Our regional plant-protection service lends sprayers to farm cooperatives whose hill terraces and wet paddies tractors can't reach.
We are tendering for an electric spraying quadcopter drone that flies its routes by itself.

1. Quantity: 3,000 aircraft a year.
2. Carry 10 kg (10 L) of liquid, and hover with it for 10 minutes on one charge.
3. Weigh no more than 23 kg with the battery in and no liquid, so that two people can lift it.
4. Stand ready to fly in our truck bays, which are 2.1 m square and 0.55 m high.
5. Spray at least 3 L/min. Droplet size must be adjustable in flight. All outlets must agree within 10%, also when the aircraft tilts.
6. One gloved person must restore full charge and full liquid within two minutes, without tools.
7. Follow surveyed routes within 0.2 m and keep a set height over the crop.
8. Take a landing at twice the loaded weight on any two feet without lasting bend.
9. Work outdoors among crop chemicals, to IP54.
10. Charge from our field chargers for 44.4 V lithium packs, through a lead that you supply. The drain must take our G1/4 rinse hoses.
11. On the ground, one control must cut all drives. Drives must also stop when their commands cease.
12. Our depots must be able to change a damaged arm or landing leg with hand tools.
13. Works cost: no more than 3,800 US dollars with one battery. Bids are compared on this figure.
14. The builder is a metal and plastics works that also assembles electronics. It has no carbon-composite work.

**Design reasoning**

**Weight and time in the air**

1. **Design mass.** The limits allow 23 + 10 = 33 kg at take-off. I estimate 18.5 kg dry and plan hover at 30 kg, which is 73.6 N a rotor. Landing loads are taken at 33 kg: 33 × 9.81 × 2 / 2 = 324 N on each of two feet.

2. **Rotors of 788 mm on a 1,060 mm square.** Their disc area is 4 × π × 0.394² = 1.95 m², so ideal hover power is 294^1.5 / √(2 × 1.225 × 1.95) = 2.3 kW. With losses I allow 3.7 kW. Twelve 16 Ah cells hold 710 Wh, or 11.5 minutes to empty. Rotors of 660 mm would need 3.7 × 788/660 = 4.4 kW and run flat in 9.7 minutes. Larger ones would fit the bay, but need longer blades and arms. The tips span 1,848 mm, so the arms need no folding joints.

3. **Direct drive.** Hover takes about 2.8 N·m at 2,670 rpm. The outrunner is rated at 3.5 N·m, with 5.5 at peak. At 3,700 rpm thrust rises to 73.6 × (3,700/2,670)² = 141 N a rotor, 1.7 times the weight at 33 kg. A geared motor could be smaller, but adds wear and another seal. In fast flight I expect up to 8 N·m of tilt at the hub. Two 6001 bearings, 21 mm apart between centres, then carry 8/0.021 = 380 N each, and the 12 mm shaft sees 47 MPa.

4. **Moulded propellers.** Without carbon composite, I choose PPS with 40% glass, which stays stiff when wet and warm. Each blade leaves the hub at its full 11 mm height. Flutes from below leave a 4 mm skin there, so the root cools without voids. I estimate 30 MPa in the blade at 3,700 rpm against about 50 in fatigue. A spin test must prove it.

**Where 10 kg of liquid sits**

5. **The tank hangs between two side beams.** It stays near the middle of the rotors, so trim changes little as it empties. Its 246 mm shoulders rest over a 200 mm opening between the beams' flanges. The same tank on top of the frame would stand 0.68 m high; sunk, the aircraft is 468 mm high. The pumps and electronics in the nose offset part of the battery's weight at the tail.

6. **Battery and tank lift out.** Ten minutes of hover use 3.7 × 10/60 = 0.62 kWh. Charging that in two minutes would take 18.5 kW, so the pack is swapped. A second tank can be filled beforehand. Both drop in from above: the battery onto floating contacts, the tank onto a valved coupling. A sprung catch holds each.

**Carrying the rotors**

7. **Arms of 40 × 1.5 mm 6061 tube.** The rear rotor stands 539 mm from its socket's mouth: 141 × 0.539 = 76 N·m over 1,683 mm³ is 45 MPa. The antenna holes are slightly worse: 141 × 0.414 = 58 N·m over 1,240 mm³ is 47 MPa, and about three times that at the hole's edge, whose fatigue life is still to be worked out. Power cores, data lead and an 8 mm hose run inside.

8. **Folded sheet frame.** The beams are 2.5 mm 5052. The two crossbeams are 4 mm, and their flanges back the arm seats. Deck and floor close the nose into a box that resists twist. A die-cast collar joins the tail and guides the battery.

**Even spray from four outlets**

9. **Spinning discs.** Disc speed sets droplet size in flight; a pressure nozzle ties it to flow. Each 60 mm disc runs under a rotor at up to 16,000 rpm.

10. **One pump tube for each disc.** A single pump with a branched line would share its flow by height and hose length. Two peristaltic pumps drive two tubes each, which saves the price of two more. A 5 mm bore on a 30.5 mm radius sweeps 3.8 mL a turn, about 3 mL after the rollers' share. At 300 rpm four tubes give 3.6 L/min. The motors give 0.6 N·m, and 0.8 at peak; what two tubes take must still be measured.

**Rain, chemicals and current**

11. **Dry pods and a dry nose box.** Foam gaskets shut their main openings; the pods' seams have only a lip. The motor's cup drains outside, and the controller's fins stand in open air. Pump heads sit ahead of the box. The coupling and hoses still run inside it, so the boards must be lacquered, all but their sockets and terminals, which isn't specified yet. The floor has a drain.

12. **Wiring.** Hover draws 3,700/44.4 = 83 A. The two battery leads run side by side, so their fields largely cancel at the compass. Each arm has its own fuse. The battery's key works the main switch.

13. **Position and height.** Two RTK antennas stand 527 mm apart on the rear arms; a 10 mm error between them turns the heading by 1.1°. A radar in the belly reads height.

**Landing**

14. **Tube skids, tube front legs, forged rear legs.** The front leg has it worst when both feet of one skid strike. Moments about the rear leg give 324 × (539 + 82) / 479 = 420 N at its joint. The 25 × 1.5 mm leg then sees about 98 MPa at its socket. The rear leg, taken at a full 324 N, sees 324 × 121 / 377 = 104 MPa at its most stressed section. Both are 6061-T6, which yields at about 240 MPa.

**Making**

- Beams, crossbeams, deck and doublers: laser-cut 5052, folded where needed. No forming tools to pay for.
- Arm seats, mounts, motor bases, bells and collar: die-cast A380 with draft; fits, seats and holes are machined.
- Arms: sawn stock tube, drilled in a jig. Skids and front legs: bent soft, then aged.
- Rear leg: one forging, alike on both faces, serves both sides.
- Covers, pods and pump parts: injection-moulded, mostly with 2 to 2.5 mm walls. Tank: blow-moulded.
- Bought: stators, magnet rings, bearings, pump and disc motors, cells, radio, radar, connectors.

**Assembly and service**

1. Join beams, crossbeams and arm seats; add the bus board, the nose frame with its pumps, and the collar.
2. Bolt on the landing gear.
3. Build each arm with motor, controller, disc, wires and hose. Slide it in, fit the cross bolt, tighten the clamp.
4. Fit antennas, deck, floor and covers, then tank and propellers. The battery goes in last, so that no rotor can start under a hand: ahead of the propellers, it would have 16 hub screws tightened over motors that can turn. Only its catch is fitted after it, with the main switch off. The catch sits at the tail, √(507² + 231²) − 394 = 163 mm clear of the blades, but its pin starts √(430² + 270²) − 394 = 114 mm from them, and the hand is nearer still. The order must change, so that the catch goes in before the battery.
5. To change an arm, first take out the battery and the tank, then open the nose, free the arm's lines from their plugs, clip and ties, and undo one cross bolt and two pinch screws.

**Check against the brief**

1. 3,000 a year: the processes are chosen for it; output to be tested in a first run.
2. Load and hover: the tank holds 10 L. Ten minutes at 31 kg would take 3.7 × (31/30)^1.5 / 6 = 0.65 kWh, 91% of a new pack; at 33 kg it's missed. With wear and cold it isn't shown: a worn pack must be tested, and larger cells fitted if it falls short.
3. Mass: 18.5 kg estimated. Aluminium and thick mouldings could bring it to about 20.4 kg. To be weighed.
4. Bay: met, at 1.85 m square and 0.47 m high against 2.1 m and 0.55 m.
5. Flow: 3.6 L/min estimated. Flow, split (also when tilted) and droplet range to be tested.
6. Two-minute turnround: no tools needed; time to be tested.
7. Route and height: to be tested.
8. Landing: to be tested. Leg stresses leave room, but the bonded nylon joints are unproven. Each rear leg's two screws, only 18 mm apart, take up to 324 × 178 / 18 = 3.2 kN apiece. Friction can't hold that, so the leg can slip in its 5.5 mm holes; dowels or wider-set screws must be added.
9. IP54: to be tested. Hoses inside the nose box and the pods' plain seams are the weak spots. Crop chemicals: not shown. Their solvents can crack the polycarbonate battery case and ASA covers, and swell the silicone pump tubes; the service must name its products for soak tests.
10. Drain: met, with a G1/4 port. Charger: missed so far. Twelve cells at 44.4 V suit it, but the adapter lead is neither designed nor in the model. One end must fit the battery's plug. The other waits for the service to name its chargers' connector, their current and whether they need the cells' balance taps, which stay inside the pack.
11. Cutting the drives: one control, the battery's key, opens the main switch. There is no other stop button, and a hand reaches the key only between turning rotors, whose tips pass 1,060 − 788 = 272 mm apart. This isn't met, and the aircraft mustn't be released, until a hand-held stop cuts all drives on the ground from outside the rotors. The model still lacks this stop. Still to be worked out are the radio link that carries it, how the battery's board opens the main switch when the stop is pressed or its signal is lost, and what keeps it from acting in flight. That the drives stop when commands cease depends on the controllers' firmware; to be tested.
12. Repair: met. An arm comes with its bonded motor mount, and a leg with its whole skid, held by six screws.
13. Cost: not costed. Stock tube arms, moulded propellers, shared castings and two tubes to a pump serve it. All parts and work must be priced before we bid.
14. No carbon composite: met. We pay for it in mass.

design.py (build123d, millimetres) builds the pieces and their assembly, and ends with product, the parts list, where each made piece names the folder of its shop programs. Part 1 of 4:

FILE: design.py
"""Crop-spraying quadcopter, 10 L: four direct-drive rotors, four spinning-disc atomisers, two peristaltic pumps."""

import functools
import math
from bisect import bisect
from itertools import accumulate

from build123d import *


# Layout: x to the right, y forward, skids on z = 0
MOTOR_XY = 530  # half the side of the motor square
POD_Z = 288  # seam of the pod shells
DIHEDRAL = 3
ARM_D, ARM_WALL = 40, 1.5
ARM_BORE = 40.1  # sockets for the stock tube
ARM_GRIP = 60
ARM_SWEEP = {1: 50, -1: 40}  # front and rear arms, off the long axis
ARM_START = {1: 22, -1: 30}  # from the beam to the tube's inner end
ARM_BOLT_AT, ARM_PIN_AT = 12, 25  # from the tube's inner and outer end
ARM_BOLT_HOLE = 4.1  # in seat and tube: the bolt clocks the rotor's axis within 0.4 degrees
ARM_WAY = 34  # passage for wires and hose
CLEAR = {2.5: 2.9, 3: 3.4, 4: 4.5, 5: 5.5}  # clearance holes
PILOT = 2.4  # cored hole for a 2.9 tapping screw
CLINCH_HOLE, STANDOFF_HOLE = 5.4, 4.2
WALL = 2  # moulded shells
CORNER_R, ROOT_R = WALL / 2, WALL / 4  # inside corners of mouldings: between walls, and at ribs and screw seats
CLAMP_EAR = 5  # from the split of a moulded clamp to the seat of its screws
PAD_CORNER = 4  # die-cut pads and links

# Pod: origin on the motor's axis at the seam, x outboard
POD_PLAN = [(-55, -55, 54), (50, -55, 14), (95, 0, 60), (50, 55, 14), (-55, 55, 54)]
POD_SOLE = [(-44, -31, 30), (22, -31, 10), (44, 0, 30), (22, 31, 10), (-44, 31, 30)]
POD_SKIRT, POD_BOTTOM = -7, -32
SNOUT_EAVE, SNOUT_TOP = 20, 27
DRUM_R, DRUM_TOP = 52.5, 41
SLEEVE_MOUTH, SLEEVE_ROOT = (-97, 26), (-35, 30)  # x, radius
POD_SCREWS = [(x, y) for x in (-20, 20) for y in (-37, 37)]
POD_DECK, POD_LIP = 30, 2.5  # floor of the motor's cup; lip behind the seam
DRUM_DRAINS, DRUM_DRAIN_W = (-12, 12, 168, 192), 6  # let the motor's air in and rain out
MOTOR_GASKET_T, POD_STOP_D = 1.5, 6  # foam, squeezed by a third
PAD_Z = 31  # the motor's seat
TUBE_END = 67  # from the sleeve's mouth to the tube's end
MOUNT_REACH, MOUNT_HALF, MOUNT_WEB, MOUNT_SHELF = 57, 29, 3.5, 3
PHASE_WAYS, PHASE_HOLE, PHASE_WIRE = [(37, y) for y in (-7, 0, 7)], 5.5, 3.4

# Speed controller: origin under its board, y outboard
ESC_X, ESC_Z = 50, 0
ESC_PLAN = [(-29, -42, 3), (29, -42, 3), (29, -21, 2), (46, -21, 3), (46, 0, 3), (22, 19, 3), (-22, 19, 3), (-46, 0, 3), (-46, -21, 3), (-29, -21, 2)]
ESC_HOLES = [(-40.5, -2.5), (40.5, -2.5)]
ESC_PINS, ESC_POWER_X, ESC_SIGNAL, ESC_ATOMISER = -33.5, -20.5, (16.5, -38.4), (25.2, -36.5)  # sockets under the board
POWER_PITCH, PHASE_PITCH, PLUG_MOUTH, PLUG_REACH, PLUG_AXIS = 7.2, 6, 16, 24, -4.2  # XT60 and MR60: from the pins to the socket's mouth and to the plug's end
SINK_BACK, SINK_T, SINK_FIN, SINK_PITCH, SINK_PAD = -14, 2.5, 20, 7, 0.5
SINK_WINDOW = [(-31.5, -9.5, 2), (31.5, -9.5, 2), (31.5, 5.5, 2), (20, 14.5, 2), (-20, 14.5, 2), (-31.5, 5.5, 2)]
SINK_GASKET_T, SINK_GASKET_W = 3, 4  # foam, squeezed by a third

# Lift motor, in the pod's frame
BELL_R, BELL_LOW, BELL_TOP, BELL_HUB, BELL_SPOKES = 51.5, 42, 74, 7, 6
STATOR_R, STATOR_BORE, STATOR_Z, STATOR_H, STATOR_TEETH = 45, 60, 45, 15, 36
AIR_GAP, MAGNET_T, MAGNETS, YOKE_R = 0.5, 2, 42, 49
BASE_R, BASE_PILOT, BASE_LIP, BASE_TOP, MOTOR_PCD = 47, 34, 12.3, 65.5, 50
SHAFT_D, BEARING_D, BEARING_W = 12, 28, 8  # bearing 6001
BEARING_Z = (35, 56)
BASE_WEEP, BASE_WEEP_D = (-33, 0, 35.5), 3  # drains the stator seat
BOND = 0.02  # film of retaining compound on stator, magnet ring and bearings
CIRCLIP_GROOVE, CIRCLIP_SLOT, CIRCLIP_Z = 11.5, 1.1, 33.8  # DIN 471, 12 x 1
SHAFT_END, COLLAR_D, COLLAR_T = 32, 15, 1.5
PROP_PILOT, PROP_PCD, PROP_HUB_R, PROP_HUB_H, PROP_PLATE_T = 10, 30, 22, 11, 3
PROP_ROOT_X, PROP_ROOT_W = 23, 34  # each blade leaves the hub here, as thick as the hub is high
PROP_BLEND_R, PROP_BLEND_ANGLE, PROP_DRAFT = 12, 30, 1  # from the hub's rim into the root's flanks
PROP_SKIN, PROP_RIB, PROP_FLANK, PROP_FLOOR_R = 4, 4.5, 5, 1.2  # hub and roots are cored from below, between a middle rib and two flanks
PROP_POCKET = [(-5.5, 8.6, 2.5), (5.5, 8.6, 2.5), (8, 18, 2.5), (-8, 18, 2.5)]  # beside the pilot
# Blade of a 31 x 13 inch propeller: radius, chord, angle, thickness, sweep, thickness left at both edges
BLADE = [(PROP_ROOT_X, PROP_ROOT_W, 0, PROP_HUB_H, 0, PROP_HUB_H), (44, 40, 13, 10, 0, 5.5), (72, 55, 21, 6.6, -1, 2), (112, 68, 21.5, 4.8, -3, 1), (160, 69, 17, 4.5, -4, 1),
         (215, 62, 13.5, 4.4, -4, 1), (270, 54, 11, 4, -4, 1), (325, 44, 9.5, 3.1, -5, 1), (368, 33, 8.5, 2.2, -7, 1), (394, 14, 7.5, 1.6, -11, 1)]
# The two flutes under each root, at the blade's first stations: width, skin over them
FLUTES = [((PROP_ROOT_W - PROP_RIB) / 2 - PROP_FLANK, PROP_SKIN), (11.8, PROP_SKIN), (11.8, 5), (11.8, 9)]
FLUTE_NOSE, FLUTE_SHOULDER = (7, 6.2, 1.8), (13.4, 15.8, 3.5)  # a flute narrows past the screw: x, y and radius at its end; from x to x, radius
BLADE_ANGLES = (-45, 100, 28, 95)  # front right, front left, rear left, rear right

# Atomiser, in the pod's frame
ATOMISER_R, ATOMISER_FLANGE_R, ATOMISER_LOW, ATOMISER_FLOOR = 17.5, 28, -84, 4
ATOMISER_SCREW_R = 23.5
DISC_R, DISC_Z = 30, -95
DISC_HUB, DISC_RIB, DISC_RIBS, DISC_WELL = 7, 3, 24, 18
DISC_BUSH = (5, 3.1, 3)  # the nut clamps it on the shaft's shoulder
SPIN_MOTOR_D, SPIN_MOTOR_L, SPIN_SHAFT, SPIN_FLAT, SPIN_PCD = 20, 40, 4, 1.5, 14
PIPE_D, PIPE_WALL, PIPE_X, PIPE_LOW, PIPE_TOP = 5.5, 1, -12.8, -89, -19
PIPE_BARB = 9

# Centre frame
SHEET, DECK_T = 2.5, 2
CROSS_T, CROSS_BEND, FLOOR_T = 4, 5, 1.5
BEAM_X, BEAM_LOW, BEAM_TOP, BEAM_FLANGE = 125, 213, 320, 25
BEAM_TAIL, BEAM_HEEL, BEAM_NOSE = -225, -125, 256
EDGE_BREAK = 0.3  # milled on the beams' open edges and left undrawn
FLANGE_X = 109  # line of the holes in the beams' flanges
CROSSBEAM_Y, NOSE_FRAME_Y = {-1: -101.5, 1: 134}, 266  # faces away from their flanges
CROSS_H, CROSS_FLANGE = 92, 97  # the flanges lie under the arm seats
NOSE_FLANGE, NOSE_SCREW, NOSE_FRAME_SCREWS = 27, 19, (-35, 35)
CROSS_WAY_X, CROSS_WAY_Z = 98, 22  # grommets, from the web's middle
GROMMET_HOLE, SMALL_GROMMET_HOLE, FLOOR_WAY = 25, 12, (-18, 215)
BOX_Y, BOX_HALF, BOX_SEAL_T, BOX_SEAL_SQUEEZE = (133, 267), 119, 6, 2.8  # deck, floor and foam seals of the dry nose box
HOSE_SLOT = (196, 6.5)  # in the nose frame's lower edge
DOUBLER_Y, DOUBLER_SIZE, DOUBLER_SCREWS = 73, (78, 92), (60, 74)  # behind each leg socket
BUMPERS, BUMPER_HOLE, BUMPER_H = (100, 72), 5, 3.3
POWER_SOCKET_SCREWS, LEVEL_SCREWS = [(-31, 28), (31, 28)], [(-27, -8), (27, -8)]  # from the web's middle
DECK_SCREW_Y, SHELL_SCREW_Y, COLLAR_SCREW_Y = (168, 224), (150, 243), (-215, -190, -165)
LOOM_D, LOOM_TIE_Y = 19, 100
DECK_WAYS = [(-84, 175), (84, 175)]
SEAT_R, SEAT_FLANGE, SEAT_SCREWS = 23.5, (88, 70, 7), (64, 56)
SEAT_LUG_Y, SEAT_LUG_H, SEAT_LUG_SCREWS, SEAT_BOSS = -29, 8, (8, 21), 24.5
COLLAR_PLAN = [(-117, -107, 4), (-117, -248, 30), (-100, -280, 14), (100, -280, 14), (117, -248, 30), (117, -107, 4)]
COLLAR_LOW, COLLAR_DRAFT, COLLAR_WALL = 258, 3, 2.2
COLLAR_RIB_X, COLLAR_RIB = 31, (4, 16)  # flank the catch's paddle
BAY_PLAY, BAY_GAP = 0.4, 78  # round the battery; in front, for its socket
BAY_LEAD = 0.8  # leads the battery in, and clears the radius under its flange

# Landing gear
SKID_X, SKID_Z, SKID_D, SKID_WALL, SKID_NOSE, SKID_RISE = 252, 20, 28, 1.5, 268, 84
SKID_BEND = 62  # the tightest that this tube bears
FOOT_Y, FOOT_L, FOOT_GRIP = (-219, 238), 30, 0.5
LEG_D, LEG_BEND, LEG_TOP = 25, 75, 80
LEG_KNEE, LEG_FOOT_Y = (142.5, 95, 204), 178
SOCKET_L, SOCKET_W, SOCKET_BORE, SOCKET_FOOT, SOCKET_SCREWS = 50, 34, 25.3, (56, 6), (43, 34)
TEE_WALL, TEE_RUN, TEE_BRANCH, TEE_SEAT = 2.8, (-37, 21), 54, 21
TEE_BOND, TEE_SCREWS = 0.1, [(13, 21.5), (-30, 21.5)]
# Rear leg: x, height over the skid's end, width, depth
REAR_LEG = [(252, 0, 28, 28), (248, 14, 25, 27), (227, 33, 18, 25), (196, 56, 13, 23), (162, 82, 13, 20),
            (131, 113, 16, 15), (106, 144, 25, 9.5), (82, 172, 26, 7)]
LEG_PAD, LEG_PAD_T = [(56, 158, 5), (90, 152, 12), (112, 152, 5), (96, 195, 10), (56, 195, 5)], 10
LEG_BOLTS, LEG_SPIGOT = [(74, 167), (74, 185)], 16
SKID_BORE, SPIGOT_D = 25.25, 25.1  # both machined

# Battery: origin on its upright axis
BATTERY_Y, BATTERY_LOW, BATTERY_TOP = -189, 125, 390
CASE_HALF, CASE_CHAMFER, CASE_DRAFT = (87.5, 57.5), 9, 0.7
HEAD_HALF, HEAD_CORNER, HEAD_DRAFT, HEAD_EDGE = (93, 62), 14, 2, 8
PLUG_Y, PLUG_SIZE, PLUG_EAR, PLUG_BOSS, PLUG_BAY = 73, (44, 16), 29, 9, (40, 88)
PLUG_LOW, SOCKET_LOW, POLE_X = 301, 285, 12
CELL_SIZE, CELLS, CELL_TAB_Y, CELL_TAB_H = (12.8, 94, 160), 12, 22, 3
CELL_PAD, LINK_SIZE = (84, 140, 10), (20, 24, 1)  # the case squeezes the pads to about 7
BMS_SIZE, BMS_HOLES, BMS_Z = (160, 104), (150, 94), 372
BMS_BALANCE, BMS_PROBE, BMS_DATA, BMS_KEYS = (0, -46), (40, -46), (-72, -4), (-50, -47)  # sockets
BMS_IN, BMS_OUT = (62, 27), (-34, 27)  # terminals of the main switch
FUSE_SIZE, FUSE_Y, TAP_FUSE = (12, 32), 35, (2.4, 7)
KEYPAD_Y, KEYPAD_SIZE, KEYPAD_WAY, HEAD_VENT_Y = -34, (76, 24, 1), (14, 6), 34
HANDLE_SPAN = 96
GUARD_T, GUARD_LEAN = 1.5, 8
HEAD_GUARD, CASE_GUARD = (BATTERY_TOP + 3, 354, 26), (BATTERY_LOW - 3, 151, 20)  # wide end, narrow end, reach from the corner
LEDGE_Y, LEDGE_Z = -264, 348
CATCH_W, CATCH_PIVOT, CATCH_BORE, CATCH_OPEN, CATCH_PLAY = 46, (-260, 325), 4.4, 15, 1.2
SPRING_Y, SPRING_Z, SPRING_D, SPRING_WIRE, SPRING_L = -272, 307.5, 7, 0.8, 20

# Tank: y, bottom, top, drawn in by
TANK_ROWS = [(-94, 109, 438, 1.9), (10, 109, 438, 0), (28, 111, 437, 0.4), (48, 121, 432, 0.8), (131, 182, 398, 2.3)]
TANK_HALF, TANK_SHOULDER, TANK_SEAT_Z, TANK_WALL, TANK_EDGE = 87, 123, 323.5, 2.2, 11
NECK_R, NECK_LOW, NECK_TOP, NECK_PITCH, THREAD_Z, THREAD_DEPTH, THREAD_TURNS = 40, 441, 461, 5, 447.5, 1.5, 2
THREAD_CREST, THREAD_FLANK = 1.2, 30
CAP_PLAY, CAP_WALL, CAP_SEAT, CAP_RELIEF, CAP_RIBS, VENT_D, VENT_X = 0.35, 2.5, 0.7, 7.5, 24, 6, -24
GASKET_D, GASKET_T, GASKET_SQUEEZE = (84.2, 70), 3, 1
DRAIN_Y, OUTLET_Z = -12, 362
PORT_D, PORT_L, PORT_HOLE, PORT_BORE, PORT_THREAD = 34, 9, 22, 16, 13.16  # G1/4
STRAINER_AT, STRAINER_H = (21, -2, 111.65), 26
COUPLING_Y, COUPLING_D, ELBOW_NUT = 166, 18, 5
TANK_PAD_Y, TANK_PAD = (-62, 82), (17, 13.7, 5, 30)
BAIL_Y, BAIL_D, BAIL_HALF, BAIL_REACH, BAIL_BEND = -4, 8, 51, 78, 12
BAIL_LUG_X, BAIL_LUG_D, BAIL_LUG_H, BAIL_AXIS, BAIL_BORE = 73, 20, 20, 10, 8.4
TANK_LEDGE_X, TANK_LEDGE_Y, TANK_LEDGE_Z, TANK_LEDGE_W = -64, -118, 395, 36
TANK_CATCH_AT, TANK_CATCH_W, TANK_CATCH_OPEN, TANK_CATCH_PLAY = (-58, -114, 325), 16, 6.5, 0.8
TANK_SPRING_Y, TANK_SPRING_WIRE = -122.2, 1

# Covers. Nose rows: y, x from and to, bottom, top, fullness, seam
NOSE_SEAM = 263
NOSE = [(137, -142, 142, 190, 402, 3.3, NOSE_SEAM), (190, -146, 146, 186, 400, 3.3, NOSE_SEAM), (255, -143, 143, 185, 386, 3.3, NOSE_SEAM),
        (300, -124, 124, 192, 363, 3.1, NOSE_SEAM), (333, -101, 101, 205, 338, 3, NOSE_SEAM), (357, -76, 76, 221, 314, 2.9, NOSE_SEAM),
        (373, -50, 50, 237, 292, 2.8, NOSE_SEAM)]
NOSE_TIP, NOSE_RAKE, NOSE_DRAFT, NOSE_WALL = 371, 6, 2.2, 2.2
COVER_SIDE = [(-207, 266, 14), (-128, 258, 14), (-104, 298, 10), (-4, 298, 6), (4, 290, 10), (135, 290, 10), (135, 354, 10), (-90, 372, 150), (-200, 340, 22)]
COVER_DEPTH, COVER_SCREWS = 16, [(-138, 290), (20, 304)]

# Pump: origin on the nose frame, z along the motor's shaft, y up
PUMP_X, PUMP_Z, PUMP_TRACK, PUMP_DEPTH, PUMP_WALL, PUMP_CHIN = 62, 276, 35, 42.5, 2.5, 40
PUMP_TUBE, PUMP_BORE, PUMP_PLANE, PUMP_TAIL, PUMP_INLET = 9, 5, 22.5, 52, 58
TUBE_PITCH = 12  # two tubes side by side, one for each atomiser
NOTCH_W, NOTCH_LEANS = 7, [(PUMP_CHIN - 1, 0.8), (PUMP_CHIN + 7, 7)]  # the notches' sides lean more toward the outside: place, degrees
ROLLER_D, ROLLER_W, ROLLER_ORBIT, ROLLER_PIN = 20, 29, 22.2, 5  # under load, with all play taken up, the two walls of each tube are squeezed by a fifth
PUMP_EARS = [(-29, 29), (29, 29), (0, -44.5)]
INSERT_D, INSERT_L = 4, 5  # M3 heat-set insert
PUMP_SHAFT, PUMP_FLAT, PUMP_PILOT, PUMP_PCD, PUMP_MOTOR_L = 8, 3, 22, 28, 102  # 36 mm planetary gear motor
CARRIER_T, CARRIER_H, CARRIER_BOSS, CARRIER_RIM = 2.5, 17.5, 2.1, 4.5
GUIDE_GAP, GUIDE_SIZE, GUIDE_ARM = 22, (9, 2.5), 5  # the carriers' fingers stand this far apart, with both tubes between them
PUMP_SHAFT_L = 36
HOSE_D, SUCTION_D, BARB_D, BARB_L, CLIP_W = 8, 9.5, 5.6, 14, 5
OUTLET_SPLAY = 50  # the outer elbow points inboard, past the inner one

# Avionics
MAST_AT, MAST_H, MAST_BOLT = 414, 40, 30  # antenna clamp, from the motor; the blade passes the radome 9 off
MAST_SPLIT = 0.2  # half the gap that the clamp's screws draw shut
MAST_WAY = 8  # for the antenna leads
RADOME_R, RADOME_H, WHIP_L, WHIP_Y, STUD_L = 10.5, 52, 118, -128, 8
BOARD_T, BOARD_CORNER, BOARD_HOLE, STANDOFF_L = 1.6, 3, 3.2, 8
BUS_SIZE, BUS_HOLES, BUS_STANDOFF_L = (150, 84), (140, 74), 10
# Sockets on the bus and spray boards, as x and z from the board's middle; 1 is plus or a front arm, -1 minus or a rear one
BUS_MAIN, BUS_POWER, BUS_SIGNAL = {1: (22, -17), -1: (48, -30)}, {1: (54, 35), -1: (34, 35)}, {1: (17, 37), -1: (17, 28)}
BUS_FLIGHT, BUS_BATTERY, BUS_LEVEL, BUS_SPRAY, BUS_RADAR = (-17, 19), (-54, -22), (-40, -22), (-50, -35), (-18, -35)
SPRAY_FEED, SPRAY_PUMP = (0, -21), (30, -5)
SPRAY_SIZE, SPRAY_HOLES, SPRAY_Z = (76, 62), (36, 52), 281
FLIGHT_SIZE, FLIGHT_HOLES = (76, 50), (68, 42)
FLIGHT_Y, FLIGHT_CASE, FLIGHT_PLATE, DAMPERS, DAMPER_H = 222, (86, 60, 17), (112, 66), (100, 46), 15
DAMPER_D, DAMPER_WALL, DAMPER_FOOT, DAMPER_NUT = 20, 1, (10, 1.5), (6, 4.6)  # foot and tapped insert: across, high
FLIGHT_WAYS = [(-22, 0), (22, 0)]
RADIO_Y, RADIO_SIZE, RADIO_SCREW = 280, (60, 32, 16), 22
RADIO_SOCKETS = (-10, 0, 10)
RADAR_Y, RADAR_Z, RADAR_SIZE, RADAR_EAR = 268, 199, (50, 36, 16), 33

# Sizes that follow
BEAM_MID = (BEAM_LOW + BEAM_TOP) / 2
FLOOR_Z = BEAM_LOW - FLOOR_T
COUPLING_Z = BEAM_TOP + DECK_T + 2  # on its grommet
HOSE_Z, SUCTION_CLIP_Y = PUMP_Z - PUMP_INLET, NOSE_FRAME_Y + 6
TUBE_PLANES = (PUMP_PLANE - TUBE_PITCH / 2, PUMP_PLANE + TUBE_PITCH / 2)
NECK_Y = TANK_ROWS[1][0]
CAP_ROOF = NECK_TOP + GASKET_T - GASKET_SQUEEZE
CAP_TOP = CAP_ROOF + CAP_WALL
CAP_LOW, CAP_BORE = NECK_LOW + 2, NECK_R + THREAD_DEPTH + CAP_PLAY
BAIL_DROOP = math.degrees(math.asin((BAIL_AXIS - BAIL_D / 2) / BAIL_REACH))
PUMP_LOOP = PUMP_TRACK - PUMP_TUBE / 2
CARRIER_R, GUIDE_R = ROLLER_ORBIT + CARRIER_RIM, ROLLER_ORBIT + ROLLER_D / 2
COLLAR_TOP = BEAM_TOP - SHEET
DECK_TOP = BEAM_TOP + DECK_T
HEAD_LOW = COLLAR_TOP + WALL
CELL_Z = BATTERY_LOW + WALL
CELL_TOP = CELL_Z + CELL_SIZE[2] + CELL_TAB_H
CELL_X = [(k - (CELLS - 1) / 2) * CELL_SIZE[0] for k in range(CELLS)]
LINK_AT = [((k + 1 - CELLS / 2) * CELL_SIZE[0], CELL_TAB_Y if k % 2 else -CELL_TAB_Y) for k in range(CELLS - 1)]
TAPS = [(CELL_X[0], CELL_TAB_Y + 8, CELL_TOP), *[(x - 7, y, CELL_TOP + LINK_SIZE[2]) for x, y in LINK_AT], (CELL_X[-1], CELL_TAB_Y - 8, CELL_TOP)]
PLUG_TOP = HEAD_LOW + PLUG_BOSS + 2.5
FLIGHT_Z = DECK_TOP + DAMPER_H
WINDING_LOW = STATOR_Z - 4.5
SINK_PLAN = [(x, max(y, SINK_BACK), r) for x, y, r in ESC_PLAN[3:9]]
SPIN_MOTOR_Z = ATOMISER_LOW + ATOMISER_FLOOR
LOW = (Align.CENTER, Align.CENTER, Align.MIN)
HIGH = (Align.CENTER, Align.CENTER, Align.MAX)
UP, DOWN, AHEAD, ASTERN, RIGHT, LEFT = (0, 0, 1), (0, 0, -1), (0, 1, 0), (0, -1, 0), (1, 0, 0), (-1, 0, 0)


# Shapes that many pieces share


def tan(degrees):
    return math.tan(math.radians(degrees))


def around(radius, count, start=0):
    return [(radius * math.cos(a), radius * math.sin(a)) for a in (math.radians(start + 360 * k / count) for k in range(count))]


def grid(pitch_x, pitch_y):
    return [(a * pitch_x / 2, b * pitch_y / 2) for a in (-1, 1) for b in (-1, 1)]


def oblong(width, height, radius, x=0, y=0):
    return [(x + a * width / 2, y + b * height / 2, radius) for a, b in ((-1, -1), (1, -1), (1, 1), (-1, 1))]


def outline(corners, inset=0):
    """A face through anticlockwise corners (x, y) or (x, y, radius), drawn in by inset."""
    points, spans = [Vector(c[0], c[1]) for c in corners], []
    for k, corner in enumerate(corners):
        before, after = (points[k] - points[k - 1]).normalized(), (points[(k + 1) % len(points)] - points[k]).normalized()
        turn = math.atan2(before.cross(after).Z, before.dot(after))
        inward = Vector(-before.Y - after.Y, before.X + after.X).normalized()
        point = points[k] + inward * (inset / math.cos(turn / 2))
        if len(corner) < 3:
            spans.append([point])
            continue
        radius = max(corner[2] - math.copysign(1, turn) * inset, 0.2)
        reach, rise = radius * math.tan(abs(turn) / 2), math.copysign(radius, turn) * (1 / math.cos(turn / 2) - 1)
        spans.append([point - before * reach, point + inward * rise, point + after * reach])
    edges = []
    for span, following in zip(spans, spans[1:] + spans[:1]):
        edges += [Edge.make_three_point_arc(*span)] if len(span) > 1 else []
        edges.append(Edge.make_line(span[-1], following[0]))
    return Face(Wire(edges))


def stacked(*levels, on=Plane.XY):
    """A solid with straight flanks through levels (height, corners, inset)."""
    return on * Solid.make_loft([Pos(0, 0, z) * outline(corners, inset).outer_wire() for z, corners, inset in levels], ruled=True)


def drafted(corners, start, end, draft, inset=0, edge=0, on=Plane.XY):
    """An outline raised from start to end, narrowing by draft; edge rounds its far end."""
    solid = stacked((start, corners, inset), (end, corners, inset + abs(end - start) * tan(draft)))
    if edge:
        solid = solid.fillet(edge, solid.edges().group_by(Axis.Z)[-1 if end > start else 0])
    return on * solid


def turned(profile, on=Plane.XY):
    """A solid of revolution through (radius, height) or (radius, height, fillet)."""
    return on * Solid.revolve(Plane.XZ * outline(profile), 360, Axis.Z)


def peg(diameter, start, end, draft=1, on=Plane.XY, edge=0):
    """A boss or a core pin that narrows from start to end; edge rounds its far end."""
    tip = (diameter / 2 - abs(end - start) * tan(draft), end)
    return turned([(0, start), (diameter / 2, start), (*tip, edge) if edge else tip, (0, end)], on)


def ring(outside, inside, start, end):
    return turned([(inside / 2, start), (outside / 2, start), (outside / 2, end), (inside / 2, end)])


def bare_board(plan, holes):
    with BuildPart() as board:
        with BuildSketch():
            add(outline(plan))
            with Locations(*holes):
                Circle(BOARD_HOLE / 2, mode=Mode.SUBTRACT)
        extrude(amount=BOARD_T)
    return board.part


def at(point, way=UP):
    """The place of a screw or nut whose own z points that way."""
    return Plane(origin=point, z_dir=way).location


def section(x, y0, y1, z0, z1, n, mid, slope, side):
    """The outline across X at x: y0 to y1 wide at height mid, z0 to z1 high. n: 2 an ellipse, 3 full, 6 nearly square; (above, below) if they differ. Both halves lean in from mid by slope, the draft."""
    y, half, edges = (y0 + y1) / 2, (y1 - y0) / 2, []
    for high, power in zip((z1 - mid, z0 - mid), n if isinstance(n, tuple) else (n, n)):
        if abs(high) < 1e-6:
            edges.append(Edge.make_line((x, y1, mid), (x, y0, mid)))
            continue
        lean = min(slope * abs(high), 0.6 * half)
        turns = [k * math.pi / 400 for k in range(401)]
        rise = [abs(math.sin(t)) ** (2 / power) if 0 < k < 400 else 0 for k, t in enumerate(turns)]
        fine = [Vector(x, y + (half - lean * r) * math.copysign(abs(math.cos(t)) ** (2 / power), math.cos(t)), mid + high * r) for t, r in zip(turns, rise)]
        run = [0, *accumulate((b - a).length for a, b in zip(fine, fine[1:]))]
        spots = [(bisect(run, s := run[-1] * k / 12) - 1, s) for k in range(1, 12)]
        points = [fine[0], *(fine[i] + (fine[i + 1] - fine[i]) * ((s - run[i]) / (run[i + 1] - run[i])) for i, s in spots), fine[-1]]
        ways = [Vector(0, -lean, way * high).normalized() * (run[-1] / 12) for way in (1, -1)]
        edges.append(Edge.make_spline(points, ways, parameters=list(range(13)), scale=False))
    return Wire([edges[side < 0], Edge.make_line((x, y0, mid), (x, y1, mid))] if side else edges)


def rounded(s, depth, how):
    """Rows that close the end s over depth: a "dome", a barrel about "y" or "z" (which narrows at its tip, for draft), or "flat" with an edge of that radius."""
    x, y0, y1, z0, z1, n, mid = s
    y, out = (y0 + y1) / 2, []
    for f in (0.12, 0.2, 0.3, 0.4, 0.5, 0.6, 0.7, 0.8, 0.87, 0.93, 0.97, 0.99, 1):
        fy, fz = {"dome": (f, f), "y": (1, f), "z": (f, 1 - (1 - f) ** 4 * 1.3), "flat": (1, 1)}[how]
        edge = abs(depth) * (1 - f) * (how == "flat")
        out.append((x + depth * (1 - math.sqrt(1 - f * f)), y + (y0 - y) * fy + edge, y + (y1 - y) * fy - edge, mid + (z0 - mid) * fz + edge, mid + (z1 - mid) * fz - edge, n, mid))
    return out


def even(rows):
    """Rows at even steps, on curves that pass through the given ones and never overshoot them: a loft through uneven sections bulges."""
    flat = [(*r[:5], *(r[5] if isinstance(r[5], tuple) else (r[5], r[5])), r[6]) for r in rows]
    steps = [math.hypot(b[0] - a[0], max(abs(v - u) for u, v in zip(a[1:5], b[1:5]))) for a, b in zip(flat, flat[1:])]
    rates = [[(v - u) / h for u, v in zip(a, b)] for a, b, h in zip(flat, flat[1:], steps)]
    slopes = [rates[0], *([2 * p * q / (p + q) if p * q > 0 else 0 for p, q in zip(a, b)] for a, b in zip(rates, rates[1:])), rates[-1]]
    out, count = [], min(max(round(sum(steps) / 15), 20), 40)
    for i in range(count):
        s, k = i * sum(steps) / (count - 1), 0
        while k < len(steps) - 1 and s > steps[k]:
            s, k = s - steps[k], k + 1
        t, h = s / steps[k], steps[k]
        r = [(1 + 2 * t) * (1 - t) ** 2 * a + t * (1 - t) ** 2 * h * p + t * t * (3 - 2 * t) * b + t * t * (t - 1) * h * q for a, b, p, q in zip(flat[k], flat[k + 1], slopes[k], slopes[k + 1])]
        out.append((*r[:5], (r[5], r[6]), r[7]))
    return out


def laid(rows, wall, start, end, past):
    rows = [(*r[:5], r[5] if len(r) > 5 else 2.5, r[6] if len(r) > 6 else (r[3] + r[4]) / 2) for r in rows]
    if wall:
        slope = lambda k, i: (rows[min(k + 1, len(rows) - 1)][i] - rows[max(k - 1, 0)][i]) / (rows[min(k + 1, len(rows) - 1)][0] - rows[max(k - 1, 0)][0])
        rows = [(r[0], *(r[i] + wall * math.hypot(1, slope(k, i)) * (1 if i % 2 else -1) for i in range(1, 5)), *r[5:]) for k, r in enumerate(rows)]
    for way, how in ((1, start), (-1, end)):
        first, rest = (rows[0], rows[1:]) if way > 0 else (rows[-1], rows[-2::-1])
        first = (first[0] + way * (wall if how else -past * bool(wall)), *first[1:])
        rows = ((rounded(first, way * max(how[0] - wall, 1), how[1]) if how else [first]) + rest)[::way]
    return even(rows)


def body(rows, wall=0.0, start=None, end=None, side=0, past=1.0, draft=1.5, at=Plane.XY):
    """A smooth solid along X through rows (x, y0, y1, z0, z1, n, mid); n and mid may be left off; mid = z0 (a flat bottom) is for solid bodies with square or dome ends only.
    start, end: (depth, "dome", "y", "z" or "flat") closes that end inside the first or last x, round or with an edge radius, and the next row lies further in than depth; None cuts it square and leaves it open.
    With wall: the room inside, which runs past an open end. side: 1 or -1 gives only what lies above or below mid; a room then reaches 1 past it, so that a half shell is the one less the other. at: where X, Y and Z lie."""
    rows = [(*r[:6], r[6] - side * bool(wall)) for r in laid(rows, wall, start, end, past)]
    near = [(rows[max(k - 1, 0)], rows[min(k + 1, len(rows) - 1)]) for k in range(len(rows))]
    steep = [min(math.hypot(1, max(abs(b[1] - a[1]), abs(b[2] - a[2])) / (b[0] - a[0])), 4) for a, b in near]
    return Solid.make_loft([at * section(*r, math.tan(math.radians(draft)) * s, side) for r, s in zip(rows, steep)])


# Where the limbs lie; side is 1 on the right, end is 1 in front


def arm_way(side, end):
    out, up = math.sin(math.radians(ARM_SWEEP[end])), math.sin(math.radians(DIHEDRAL))
    return Vector(side * out, end * math.sqrt(1 - out**2 - up**2), up)


def pod_plane(side, end):
    way = arm_way(side, end)
    return Plane((side * MOTOR_XY, end * MOTOR_XY, POD_Z), x_dir=(way.X, way.Y, 0), z_dir=UP)


def seat_plane(side, end):
    """Origin where the arm's axis meets the beam, x along the arm, y toward the beam."""
    way, mouth = arm_way(side, end), pod_plane(side, end).from_local_coords((SLEEVE_MOUTH[0], 0, 0))
    return Plane(mouth - way * ((mouth.X - side * BEAM_X) / way.X), x_dir=way, z_dir=Vector(side, 0, 0).cross(way))


def seat_foot(end):
    """The face that a seat turns to the beam, in the seat's frame."""
    along = Vector(RIGHT).rotate(Axis.Z, ARM_SWEEP[end])
    return Plane((0, 0, 0), x_dir=along, z_dir=along.cross(Vector(UP)))


def arm_length(end):
    return ((pod_plane(1, end).location * MOUNT_IN_POD).position - seat_plane(1, end).origin).length - ARM_START[end]


def arm_bolt(side, end):
    """The place of the cross bolt in the tube's frame; it leans one way on the right and the other on the left."""
    return (pod_plane(side, end).location * MOUNT_IN_POD).inverse() * seat_plane(side, end).location * Pos(ARM_START[end] + ARM_BOLT_AT, 0)


def mast_place(side):
    return pod_plane(side, -1).location * Pos(-MAST_AT, 0, -(MAST_AT + SLEEVE_MOUTH[0]) * tan(DIHEDRAL))


def leg_plane(side):
    """Origin at the front leg's knee, x outboard, z up its straight top."""
    x, y, z = LEG_KNEE
    return Plane((side * x, y, z), x_dir=(side, 0, 0), z_dir=(0, y - LEG_FOOT_Y, z - SKID_Z))


def tee_plane(side):
    """Origin where leg and skid meet, x ahead, the leg on its +y side."""
    foot = Vector(side * SKID_X, LEG_FOOT_Y, SKID_Z)
    return Plane(foot, x_dir=AHEAD, z_dir=Vector(AHEAD).cross(leg_plane(side).origin - foot))


def rear_leg_plane(side):
    """The rear legs lean with the collar's back wall; origin level with the skids' ends, x outboard, y up."""
    return Plane(SKID_CORNER + LEG_LEAN * SKID_RISE, x_dir=(side, 0, 0), z_dir=Vector(side, 0, 0).cross(LEG_LEAN))


MOUNT_IN_POD = Pos(SLEEVE_MOUTH[0], 0, 0) * Rot(0, -DIHEDRAL, 0) * Pos(TUBE_END, 0, 0)
ESC_IN_POD = Pos(ESC_X, 0, ESC_Z) * Rot(0, 0, -90)
MOUNT_PAD = Plane(MOUNT_IN_POD.inverse() * Pos(0, 0, PAD_Z))
MAST_ON_TUBE = (MAST_AT + SLEEVE_MOUTH[0]) / math.cos(math.radians(DIHEDRAL)) + TUBE_END
MAST_SLOPE = Plane.YZ.rotated((0, -DIHEDRAL, 0))
LEG_LEAN = Vector(UP).rotate(Axis.X, -COLLAR_DRAFT)
SKID_CORNER = Vector(0, COLLAR_PLAN[2][1] - (COLLAR_TOP - SKID_Z) * tan(COLLAR_DRAFT) - LEG_PAD_T / 2 / LEG_LEAN.Z, SKID_Z)
TEE_WAY = tee_plane(1).to_local_coords(leg_plane(1).origin).normalized()
TEE_BRANCH_PLANE = Plane((0, 0, 0), x_dir=TEE_WAY.cross(Vector(UP)), z_dir=TEE_WAY)
LEVEL_WINDOW = oblong(26, 54, 10, 16, BEAM_MID - 6)  # in each beam: the liquid's level shows here
SOCKET_STAND = LEG_KNEE[0] - BEAM_X
SOCKET_MID = LEG_TOP - SOCKET_L / 2
CAP_THREAD_Z = THREAD_Z - THREAD_CREST - (THREAD_DEPTH - CAP_PLAY) * tan(THREAD_FLANK) - 0.05  # its flank bears under the neck's
NOSE_PLANE = Plane((0, 0, 0), x_dir=AHEAD, z_dir=UP)
SUMP_SLOPE = TANK_ROWS[0][3] / (NECK_Y - TANK_ROWS[0][0])
PORTS = [at((0, DRAIN_Y, TANK_ROWS[1][1] + (NECK_Y - DRAIN_Y) * SUMP_SLOPE), (0, -SUMP_SLOPE, -1)), at((0, TANK_ROWS[-1][0], OUTLET_Z), AHEAD)]
BAIL_SEAT = Plane((0, BAIL_Y, TANK_ROWS[1][2] - (NECK_Y - BAIL_Y) * SUMP_SLOPE), x_dir=RIGHT, z_dir=(0, -SUMP_SLOPE, 1))
CROSSBEAM_PLANES = {end: Plane((0, y, BEAM_MID), x_dir=LEFT, z_dir=AHEAD) for end, y in CROSSBEAM_Y.items()}


# Arms, pods and rotors


def arm_tube(side, end):
    """Along x, its outer end at the origin."""
    length = arm_length(end)
    with BuildPart() as tube:
        with BuildSketch(Plane.YZ):
            Circle(ARM_D / 2)
            Circle(ARM_D / 2 - ARM_WALL, mode=Mode.SUBTRACT)
        extrude(amount=-length)
        with Locations(at((-ARM_PIN_AT, 0, 0), AHEAD)):
            Hole(2)
        with Locations(arm_bolt(side, end)):
            Hole(ARM_BOLT_HOLE / 2)
        if end < 0:
            with Locations((-MAST_ON_TUBE, 0)):
                Hole(MAST_WAY / 2)
    return tube.part


def make_front_right_arm():
    return arm_tube(1, 1)


def make_front_left_arm():
    return arm_tube(-1, 1)


def make_rear_left_arm():
    return arm_tube(-1, -1)


def make_rear_right_arm():
    return arm_tube(1, -1)


def seat_core(end, stock=0):
    """The socket's bore, the wire passage and the clamp's slit."""
    start, mouth = ARM_START[end], ARM_START[end] + ARM_GRIP
    bore = ARM_BORE / 2 - stock
    with BuildPart() as core:
        floor = bore - (ARM_GRIP * tan(0.8) if stock else 0)
        add(turned([(0, -30), (ARM_WAY / 2 - 0.5, -30), (ARM_WAY / 2 + 0.8, start + stock), (floor, start + stock), (bore, mouth + 1), (0, mouth + 1)], Plane.YZ))
        with BuildSketch(Plane.XZ):
            add(outline([(mouth - 38, -1.3, 1.2), (mouth + 1, -2.2), (mouth + 1, 2.2), (mouth - 38, 1.3, 1.2)]))
        extrude(amount=45)
    return core.part


def seat_casting(end, stock=0):
    """A socket with pinch lugs on a slanted foot; stock stands on the faces that are machined."""
    mouth, foot = ARM_START[end] + ARM_GRIP, seat_foot(end)
    length, height, thick = SEAT_FLANGE
    flange = Plane((0, 0, 0), x_dir=foot.x_dir, z_dir=UP)
    with BuildPart() as seat:
        add(turned([(0, -32), (SEAT_R, -32), (SEAT_R, mouth, 1), (0, mouth)], Plane.YZ))
        for half in (1, -1):
            add(drafted(oblong(length, 2 * thick, 3), 0, half * height / 2, 1.2, edge=2, on=flange))
            add(drafted(oblong(28, 18, 4, mouth - 14.5, SEAT_LUG_Y + 2), 0, half * SEAT_LUG_H, 2))
            with Locations((ARM_START[end] + ARM_BOLT_AT, 0)):
                add(peg(12, half * 16, half * SEAT_BOSS, 5))
        with BuildSketch(Plane((0, 0, 0), x_dir=foot.z_dir, z_dir=foot.x_dir)):
            Polygon((-60, -50), (0, -50), (-2.2 * stock, 0), (0, 50), (-60, 50), align=None)
        extrude(amount=90, both=True, mode=Mode.SUBTRACT)
        add(seat_core(end, stock), mode=Mode.SUBTRACT)
    return seat.part


def arm_seat(end):
    mouth = ARM_START[end] + ARM_GRIP
    with BuildPart() as seat:
        add(seat_casting(end))
        add(peg(ARM_BORE + 1.2, mouth, mouth - 1, 45, Plane.YZ), mode=Mode.SUBTRACT)  # lead-in
        with Locations((ARM_START[end] + ARM_BOLT_AT, 0)):
            Hole(ARM_BOLT_HOLE / 2)
        with Locations(*[(mouth - back, SEAT_LUG_Y) for back in SEAT_LUG_SCREWS]):
            Hole(2, SEAT_LUG_H + 1)
            Cylinder(CLEAR[4] / 2, SEAT_LUG_H + 1, align=LOW, mode=Mode.SUBTRACT)
        with Locations(seat_foot(end)), GridLocations(*SEAT_SCREWS, 2, 2):
            Hole(2.5, SEAT_FLANGE[2] + 1)
    return seat.part


def make_front_arm_seat():
    return arm_seat(1)


def make_rear_arm_seat():
    return arm_seat(-1)


def mount_casting(stock=0):
    """A socket for the tube, and a ribbed shelf for the motor"""
    top = MOUNT_PAD.origin.Z + MOUNT_PAD.origin.X * tan(DIHEDRAL) + stock
    bore = ARM_BORE / 2 - stock

    def channel(half, high, corner):
        return [(-half, -25, 24), (half, -25, 24), (half, high, corner), (-half, high, corner)]

    with BuildPart() as mount:
        add(stacked((0, channel(MOUNT_HALF, top + 3, 1), 0), (MOUNT_REACH, channel(MOUNT_HALF, top + 3, 1), 0.9), on=Plane.YZ))
        split(bisect_by=MOUNT_PAD.offset(stock), keep=Keep.BOTTOM)
        add(drafted(oblong(2 * MOUNT_HALF - 6.6, 80, 3, 0, -18.4), MOUNT_REACH + 1, MOUNT_WEB, 1.3, edge=1, on=Plane.YZ), mode=Mode.SUBTRACT)
        with BuildSketch(Plane.XZ):
            add(outline([(5, -30), (MOUNT_REACH + 1, -30), (MOUNT_REACH + 1, 17), (5, -4, 6)]))
        extrude(amount=MOUNT_HALF + 1, both=True, mode=Mode.SUBTRACT)
        add(peg(2 * SEAT_R, 0, -ARM_GRIP, 0.9, Plane.YZ))
        add(peg(2 * bore, -ARM_GRIP, -stock, 0.8 if stock else 0, Plane.YZ), mode=Mode.SUBTRACT)
        add(peg(ARM_WAY, -2, 6, 4, Plane.YZ), mode=Mode.SUBTRACT)
    return mount.part


def make_motor_mount():
    with BuildPart() as mount:
        add(mount_casting())
        add(peg(ARM_BORE + 1.2, -ARM_GRIP, 1 - ARM_GRIP, 45, Plane.YZ), mode=Mode.SUBTRACT)  # lead-in
        with Locations(at((-ARM_PIN_AT, 0, 0), AHEAD)):
            Hole(2)
        with Locations(MOUNT_PAD):
            Hole(BASE_PILOT / 2, 9)
            with PolarLocations(MOTOR_PCD / 2, 4, 45):
                Hole(CLEAR[4] / 2, 9)
        add(peg(BASE_PILOT + 0.8, 0, -1, 45, MOUNT_PAD), mode=Mode.SUBTRACT)
        with Locations(MOUNT_PAD.offset(-MOUNT_SHELF)), PolarLocations(MOTOR_PCD / 2, 4, 45):
            Cylinder(4, 6, align=HIGH, mode=Mode.SUBTRACT)  # spot faces
    return mount.part


def sleeve(wall):
    """The cone round the arm's end, or the room in it."""
    (mouth, small), (root, large) = SLEEVE_MOUTH, SLEEVE_ROOT
    return turned([(0, mouth + wall), (small - wall, mouth + wall, 3 - wall), (large - wall, root + wall), (0, root + wall)], Plane.YZ.rotated((40, 0, 0)))


def pod_snout(wall):
    return stacked((-2, POD_PLAN, wall - 0.1), (SNOUT_EAVE - 0.4 * wall, POD_PLAN, wall + 0.8), (SNOUT_TOP - wall, POD_PLAN, 9 + 0.4 * wall))


def pod_drum(wall):
    return peg(2 * (DRUM_R + 0.3 - wall), -2, POD_DECK - wall if wall else DRUM_TOP)


def pod_top_room():
    with BuildPart() as room:
        for shape in (pod_snout(WALL), pod_drum(WALL)):
            add(shape.fillet(CORNER_R, shape.edges().filter_by(Plane.XY).filter_by_position(Axis.Z, 0, POD_DECK)))
        add(sleeve(WALL))
    return room.part


def motor_opening():
    """In the pod's deck and its gasket, for the mount's shelf and the motor's plug."""
    back, front, half, tip = -32.2, 28, MOUNT_HALF + 0.8, PHASE_WAYS[1][0] + 4.5
    side = [(back, -half, 1), (front, -half, 2), (front, -12.5, 2), (tip, -12.5, 3)]
    return side + [(x, -y, r) for x, y, r in side[::-1]]


def make_pod_top():
    """The motor's cup drains to the outside, and the room under it stays dry."""
    roof, seat = SNOUT_TOP - ESC_Z, BOARD_T + INSERT_L + 1.5
    with BuildPart() as bosses:
        with Locations(ESC_IN_POD), Locations(*ESC_HOLES):
            add(peg(8.4, roof, BOARD_T))
            add([peg(INSERT_D, BOARD_T, seat, 0), peg(INSERT_D - 0.2, seat, roof - 5, 0.5)], mode=Mode.SUBTRACT)
        add(pod_snout(WALL / 3), mode=Mode.INTERSECT)
    with BuildPart() as shell:
        add(pod_snout(0))
        fillet(shell.edges().group_by(Axis.Z)[-1], CORNER_R + WALL)
        add(pod_drum(0))
        fillet(shell.edges(Select.NEW), CORNER_R)
        add(sleeve(0))
        add(pod_top_room(), mode=Mode.SUBTRACT)
        split(bisect_by=Plane.XY)
        add(bosses.part)
        fillet(shell.edges(Select.NEW), ROOT_R)
        add(turned([(0, POD_DECK), (DRUM_R - WALL - 0.3, POD_DECK, 0.8), (DRUM_R - WALL, DRUM_TOP + 1), (0, DRUM_TOP + 1)]), mode=Mode.SUBTRACT)
        with Locations(*[Rot(0, 0, angle) for angle in DRUM_DRAINS]):
            add(drafted(oblong(9, DRUM_DRAIN_W, 0.5, DRUM_R), DRUM_TOP + 1, POD_DECK, 1.5), mode=Mode.SUBTRACT)
        with Locations(*POD_SCREWS):
            add(peg(POD_STOP_D, POD_DECK, PAD_Z, 5))
        with BuildSketch(Plane.XY.offset(PAD_Z)):
            add(outline(motor_opening()))
            with Locations(*POD_SCREWS):
                Circle(CLEAR[3] / 2 + 0.2)
        extrude(amount=POD_DECK - WALL - PAD_Z, mode=Mode.SUBTRACT)
        with Locations(at((SLEEVE_MOUTH[0], 0, 0), RIGHT)):
            Hole(ARM_D / 2 + 0.4, 4)
    return shell.part


def make_motor_gasket():
    """Closed-cell foam between the motor's foot and the pod"""
    with BuildPart() as gasket:
        with BuildSketch():
            Circle(BASE_R + 2)
            add(outline(motor_opening()), mode=Mode.SUBTRACT)
            with Locations(*POD_SCREWS):
                Circle(POD_STOP_D / 2, mode=Mode.SUBTRACT)
        extrude(amount=MOTOR_GASKET_T)
    return gasket.part


def pod_bowl(wall):
    return stacked((2, POD_PLAN, wall - 0.1), (POD_SKIRT + 0.45 * wall, POD_PLAN, wall + 0.4), (POD_BOTTOM + wall, POD_SOLE, 0.4 * wall))


def pod_well(wall=0):
    """A screw's well, from the underside up to the top shell's deck."""
    return peg(9 + 2 * wall, POD_BOTTOM - 1, POD_DECK - 2 * WALL + wall * WALL / 1.6, edge=ROOT_R)


def pod_vent(wall=0):
    """The recess under the snout, in which the heat sink's fins stand in the open air."""
    rim = -SINK_PAD - SINK_T - SINK_GASKET_T * 2 / 3
    return ESC_IN_POD * drafted(SINK_WINDOW, rim, POD_BOTTOM - ESC_Z - 1, -1.5, -wall)

def make_pod_bottom():
    inside_lip = drafted(POD_PLAN, POD_LIP, POD_BOTTOM, 0.7, WALL + 1.25)
    with BuildPart() as room:
        add(pod_bowl(WALL))
        add(inside_lip, mode=Mode.INTERSECT)
        fillet(room.edges(Select.NEW).filter_by_position(Axis.Z, POD_BOTTOM, 0), CORNER_R)
        fillet(room.edges().group_by(Axis.Z)[0], CORNER_R)
        add(sleeve(WALL))
        add([pod_vent(WALL), *[Pos(spot) * pod_well(1.6) for spot in POD_SCREWS]], mode=Mode.SUBTRACT)
        fillet(room.edges(Select.NEW).filter_by_position(Axis.Z, POD_BOTTOM, 0), CORNER_R)
    with BuildPart() as lip:
        add(drafted(POD_PLAN, 0, POD_LIP, 4, WALL + 0.15))
        add(inside_lip, mode=Mode.SUBTRACT)
        add(drafted(oblong(160, 160, 1, SLEEVE_ROOT[0] + 76), POD_SKIRT - 4, POD_LIP + 1, 1.5), mode=Mode.INTERSECT)
    with BuildPart() as wells:
        with Locations(*POD_SCREWS):
            add(pod_well(1.6))
        split(bisect_by=Plane.XY)
    with BuildPart() as shell:
        add([pod_bowl(0), sleeve(0)])
        add(room.part, mode=Mode.SUBTRACT)
        split(bisect_by=Plane.XY, keep=Keep.BOTTOM)
        add([wells.part, lip.part])
        with Locations(*POD_SCREWS):
            add(pod_well(), mode=Mode.SUBTRACT)
            Hole(CLEAR[3] / 2 + 0.2)
        add(pod_vent(), mode=Mode.SUBTRACT)
        with Locations((0, 0, POD_BOTTOM)):
            Hole(ATOMISER_R + 0.9, 3)
            with PolarLocations(ATOMISER_SCREW_R, 3):
                Hole(CLEAR[3] / 2, 3)
        with Locations(at((SLEEVE_MOUTH[0], 0, 0), RIGHT)):
            Hole(ARM_D / 2 + 0.4, 4)
    return shell.part


def make_controller_board():
    return bare_board(ESC_PLAN, ESC_HOLES)


def make_thermal_pad():
    with BuildPart() as pad:
        with BuildSketch():
            add(outline(SINK_PLAN, -0.4))
            with Locations(*ESC_HOLES):
                Circle(CLEAR[3] / 2, mode=Mode.SUBTRACT)
        extrude(amount=SINK_PAD)
    return pad.part


def make_heat_sink():
    """Hangs under the controller board and shuts the pod's vent; its fins end inside the pod's skin."""
    (_, back, _), (wide, near, _), (narrow, far, _) = SINK_WINDOW[1:4]
    with BuildPart() as sink:
        for x in range(-4 * SINK_PITCH, 4 * SINK_PITCH + 1, SINK_PITCH):
            front = min(far, near + (far - near) * (wide - abs(x) - 1) / (wide - narrow))
            add(drafted(oblong(3.2, front - back - 2, 1.5, x, (front + back) / 2), -1, -SINK_T - SINK_FIN, 2))
        with Locations(ESC_IN_POD.inverse()):
            add(Pos(0, 0, SINK_PAD + 1) * pod_bowl(0), mode=Mode.INTERSECT)
        add(drafted(SINK_PLAN, 0, -SINK_T, 4))
        with Locations(*ESC_HOLES):
            Hole(CLEAR[3] / 2)
    return sink.part


def make_sink_gasket():
    """Closed-cell foam between the heat sink and the rim of the pod's vent"""
    with BuildPart() as gasket:
        with BuildSketch():
            add(outline(SINK_WINDOW, -SINK_GASKET_W))
            add(outline(SINK_WINDOW), mode=Mode.SUBTRACT)
        extrude(amount=SINK_GASKET_T)
    return gasket.part


def base_casting(stock=0):
    """Flange, bearing tube and stator seat of the lift motor"""
    lean = 1.3 * stock  # draft of the faces that are turned afterwards
    low, bore, seat, lip = PAD_Z - 2, BEARING_D / 2 + BOND - stock, STATOR_BORE / 2 - BOND + stock, BEARING_Z[1] + BEARING_W - stock
    pilot, rim = BASE_PILOT / 2 - 0.03 + stock, STATOR_Z + STATOR_H - 2
    with BuildPart() as base:
        add(turned([(bore, low + 0.5), (bore + 0.5, low), (pilot - 0.4, low), (pilot, low + 0.4), (pilot + lean / 4, PAD_Z - stock), (BASE_R + lean / 20, PAD_Z - stock),
                    (BASE_R - 0.2, PAD_Z + 2.5), (32.2, PAD_Z + 2.5, 1), (31.8, STATOR_Z + stock), (seat + lean / 2, STATOR_Z + stock), (seat, rim - 0.5), (seat - 0.5, rim),
                    (28.2, rim), (27.2, PAD_Z + 2.5, 1), (17.6, PAD_Z + 2.5, 1), (16.5, BASE_TOP), (BASE_LIP - stock, BASE_TOP), (BASE_LIP - 0.7 * stock, lip), (bore - lean, lip)]))
        with PolarLocations(MOTOR_PCD / 2, 4, 45):
            add(drafted(oblong(14.4, 8, 2, -1.8), PAD_Z + 1, PAD_Z + 7, 4))
        with Locations(*POD_SCREWS):
            add(peg(8, PAD_Z + 1, PAD_Z + 6, 4))
    return base.part


def make_motor_base():
    with BuildPart() as base:
        add(base_casting())
        with Locations((0, 0, PAD_Z)):
            with PolarLocations(MOTOR_PCD / 2, 4, 45):
                Hole(2, 8)
            with Locations(*POD_SCREWS):
                Hole(1.5, 8)
            with Locations(*PHASE_WAYS):
                Hole(PHASE_HOLE / 2, 8)
        with Locations(at(BASE_WEEP, LEFT)):
            Hole(BASE_WEEP_D / 2, 8)
    return base.part


def make_wire_guard():
    """Three barbed bushes on one flange line the holes for the phase wires"""
    bush = PHASE_HOLE / 2 + 0.1
    with BuildPart() as guard:
        add(drafted(oblong(7, 22, 3.4), 0, -1.5, 3))
        with Locations(*[(0, y) for _, y in PHASE_WAYS]):
            add(turned([(0, 0), (bush, 0), (bush, 2.5), (bush + 0.35, 2.7), (bush - 0.4, 4.2), (0, 4.2)]))
            Hole(PHASE_WIRE / 2 + 0.05)
    return guard.part


def bell_window():
    """A cooling window between two spokes"""
    return drafted([(26, -8, 3), (41, -16.5, 3), (44.5, 0, 35), (41, 16.5, 3), (26, 8, 3)], BELL_TOP, BELL_TOP - BELL_HUB - 1, 4)


def bell_casting(stock=0):
    """The turning drum that carries the magnets and the propeller."""
    lean, seat, roof = stock, YOKE_R + BOND - stock, BELL_TOP - 3
    ledge, hub, land = STATOR_Z + STATOR_H + 1 - stock, BELL_TOP - BELL_HUB, BEARING_Z[1] + BEARING_W - stock
    with BuildPart() as bell:
        add(turned([(SHAFT_D / 2 - stock, land), (8, land), (8.6, hub), (19.5, hub, 1), (21, roof - 0.5, 1), (47.6, roof - 3.5, 2), (48, ledge), (seat - 0.8 * lean, ledge),
                    (seat, BELL_LOW + 0.4), (seat + 0.4, BELL_LOW), (BELL_R + 0.2, BELL_LOW), (BELL_R - 0.6, roof - 1, 3), (23, roof + 2), (PROP_HUB_R - stock, BELL_TOP + stock),
                    (SHAFT_D / 2 - stock - lean, BELL_TOP + stock)]))
        with PolarLocations(0, BELL_SPOKES):
            add(bell_window(), mode=Mode.SUBTRACT)
    return bell.part


def make_motor_bell():
    with BuildPart() as bell:
        add(bell_casting())
        with Locations((0, 0, BELL_TOP)):
            Hole(COLLAR_D / 2 + 0.5, COLLAR_T + 0.2)
            with PolarLocations(PROP_PCD / 2, 4, 45):
                Hole(2, BELL_HUB + 1)
            add(peg(SHAFT_D + 0.6, -COLLAR_T - 0.2, -COLLAR_T - 1.2, 45), mode=Mode.SUBTRACT)  # lead-in
    return bell.part


def shaft_profile():
    """From the circlip end up: a ground j5 seat that pushes lightly through both bearings, a press seat for the bell, the collar and the propeller's pilot."""
    run, press, pilot, under = SHAFT_D / 2, SHAFT_D / 2 + 0.02, PROP_PILOT / 2 - 0.05, BELL_TOP - COLLAR_T - 0.2
    step, top = BEARING_Z[1] + BEARING_W + 0.5, BELL_TOP + 8
    groove = CIRCLIP_GROOVE / 2
    return [(run - 0.4, SHAFT_END), (run, SHAFT_END + 0.4), (run, CIRCLIP_Z), (groove, CIRCLIP_Z), (groove, CIRCLIP_Z + CIRCLIP_SLOT), (run, CIRCLIP_Z + CIRCLIP_SLOT),
            (run, step), (press, step + 0.5), (press, under), (COLLAR_D / 2, under), (COLLAR_D / 2, under + COLLAR_T), (pilot, under + COLLAR_T), (pilot, top - 0.8), (pilot - 0.8, top)]


def make_motor_shaft():
    profile = shaft_profile()
    with BuildPart() as shaft:
        with BuildSketch(Plane.XZ):
            Polygon((0, SHAFT_END), *profile, (0, profile[-1][1]), align=None)
        revolve(axis=Axis.Z)
    return shaft.part


def make_bearing_spacer():
    with BuildPart() as spacer:
        with BuildSketch():
            Circle(BEARING_D / 2 - 0.1)
            Circle(BEARING_D / 2 - 2, mode=Mode.SUBTRACT)
        extrude(amount=BEARING_Z[1] - BEARING_Z[0] - BEARING_W)
    return spacer.part


def blade_point(station, along, lift=0):
    """A point of a blade section: along runs from 0 at the leading edge to 1, lift is the height over the camber line."""
    radius, chord, angle, _, sweep_back, _ = station
    camber = 0.16 * chord * along * (1 - along) * min(1, (radius - PROP_ROOT_X) / (BLADE[2][0] - PROP_ROOT_X))
    return Vector(radius, sweep_back, PROP_HUB_H / 2) + Vector(0, chord * (0.5 - along), camber).rotate(Axis.X, angle) + Vector(0, 0, lift)


def blade_curve(station, side):
    """The upper (1) or lower (-1) face of a blade section, from the leading edge on."""
    spots = (0, 0.04, 0.12, 0.3, 0.5, 0.75, 1)
    swell = (0, 0.45, 0.8, 1, 0.88, 0.5, 0)
    *_, thickness, _, land = station
    return Edge.make_spline([blade_point(station, u, side * (land + (thickness - land) * s) / 2) for u, s in zip(spots, swell)], parameters=list(spots))


def blade_section(station):
    """Both edges have draft, up and down from the camber line."""
    upper, lower, lean = blade_curve(station, 1), blade_curve(station, -1), Vector(0, station[-1] / 2 * tan(PROP_DRAFT))
    nose, tail = blade_point(station, 0) + lean, blade_point(station, 1) - lean
    return Wire([upper, Edge.make_line(upper @ 1, tail), Edge.make_line(tail, lower @ 1), lower, Edge.make_line(lower @ 0, nose), Edge.make_line(nose, upper @ 0)])


def flute_section(station, width, skin, k):
    """Across the leading (0) or trailing (1) flute, whose floor follows the blade's upper face."""
    upper, start = blade_curve(station, 1), PROP_FLANK + k * (width + PROP_RIB)
    front, back = (upper @ (along / upper.length) - Vector(0, 0, skin) for along in (start, start + width))
    lean = PROP_HUB_H * tan(PROP_DRAFT)
    corners = [(back.Y - lean, back.Z - PROP_HUB_H), (front.Y + lean, front.Z - PROP_HUB_H), (front.Y, front.Z, PROP_FLOOR_R), (back.Y, back.Z, PROP_FLOOR_R)]
    return Plane.YZ.offset(station[0]) * outline(corners).outer_wire()


def propeller_hub():
    """Round under the hub plate, and drawn out on both sides to the section of the blades' roots; skin, rib and flanks run through from blade to blade."""
    middle, flank, end = PROP_HUB_H / 2, PROP_ROOT_W / 2, PROP_ROOT_X + 5
    crown, depth = PROP_HUB_R / math.cos(math.radians(PROP_BLEND_ANGLE)), PROP_HUB_H - PROP_SKIN
    neck, lean = (crown - flank) / tan(PROP_BLEND_ANGLE), depth * tan(PROP_DRAFT)
    half = [(end, flank), (neck, flank, PROP_BLEND_R), (0, crown, PROP_HUB_R), (-neck, flank, PROP_BLEND_R), (-end, flank)]
    plan = half + [(-x, -y, *radius) for x, y, *radius in half]
    (tip, narrow, nose), (near, far, bend), rib, wide = FLUTE_NOSE, FLUTE_SHOULDER, PROP_RIB / 2, flank - PROP_FLANK
    flute = [(tip, rib, nose), (end, rib, nose), (end, wide, nose), (far, wide, bend), (near, narrow, bend), (tip, narrow, nose)]
    with BuildPart() as hub:
        add(stacked((0, plan, 0), (middle, plan, -middle * tan(PROP_DRAFT)), (PROP_HUB_H, plan, 0)))
        with PolarLocations(0, 2):
            for pocket in (flute, [(x, -y, radius) for x, y, radius in flute[::-1]], PROP_POCKET):
                add(drafted(pocket, 0, depth, PROP_DRAFT, -lean, PROP_FLOOR_R), mode=Mode.SUBTRACT)
        Box(2 * PROP_ROOT_X, 2 * crown, 4 * PROP_HUB_H, mode=Mode.INTERSECT)
    return hub.part
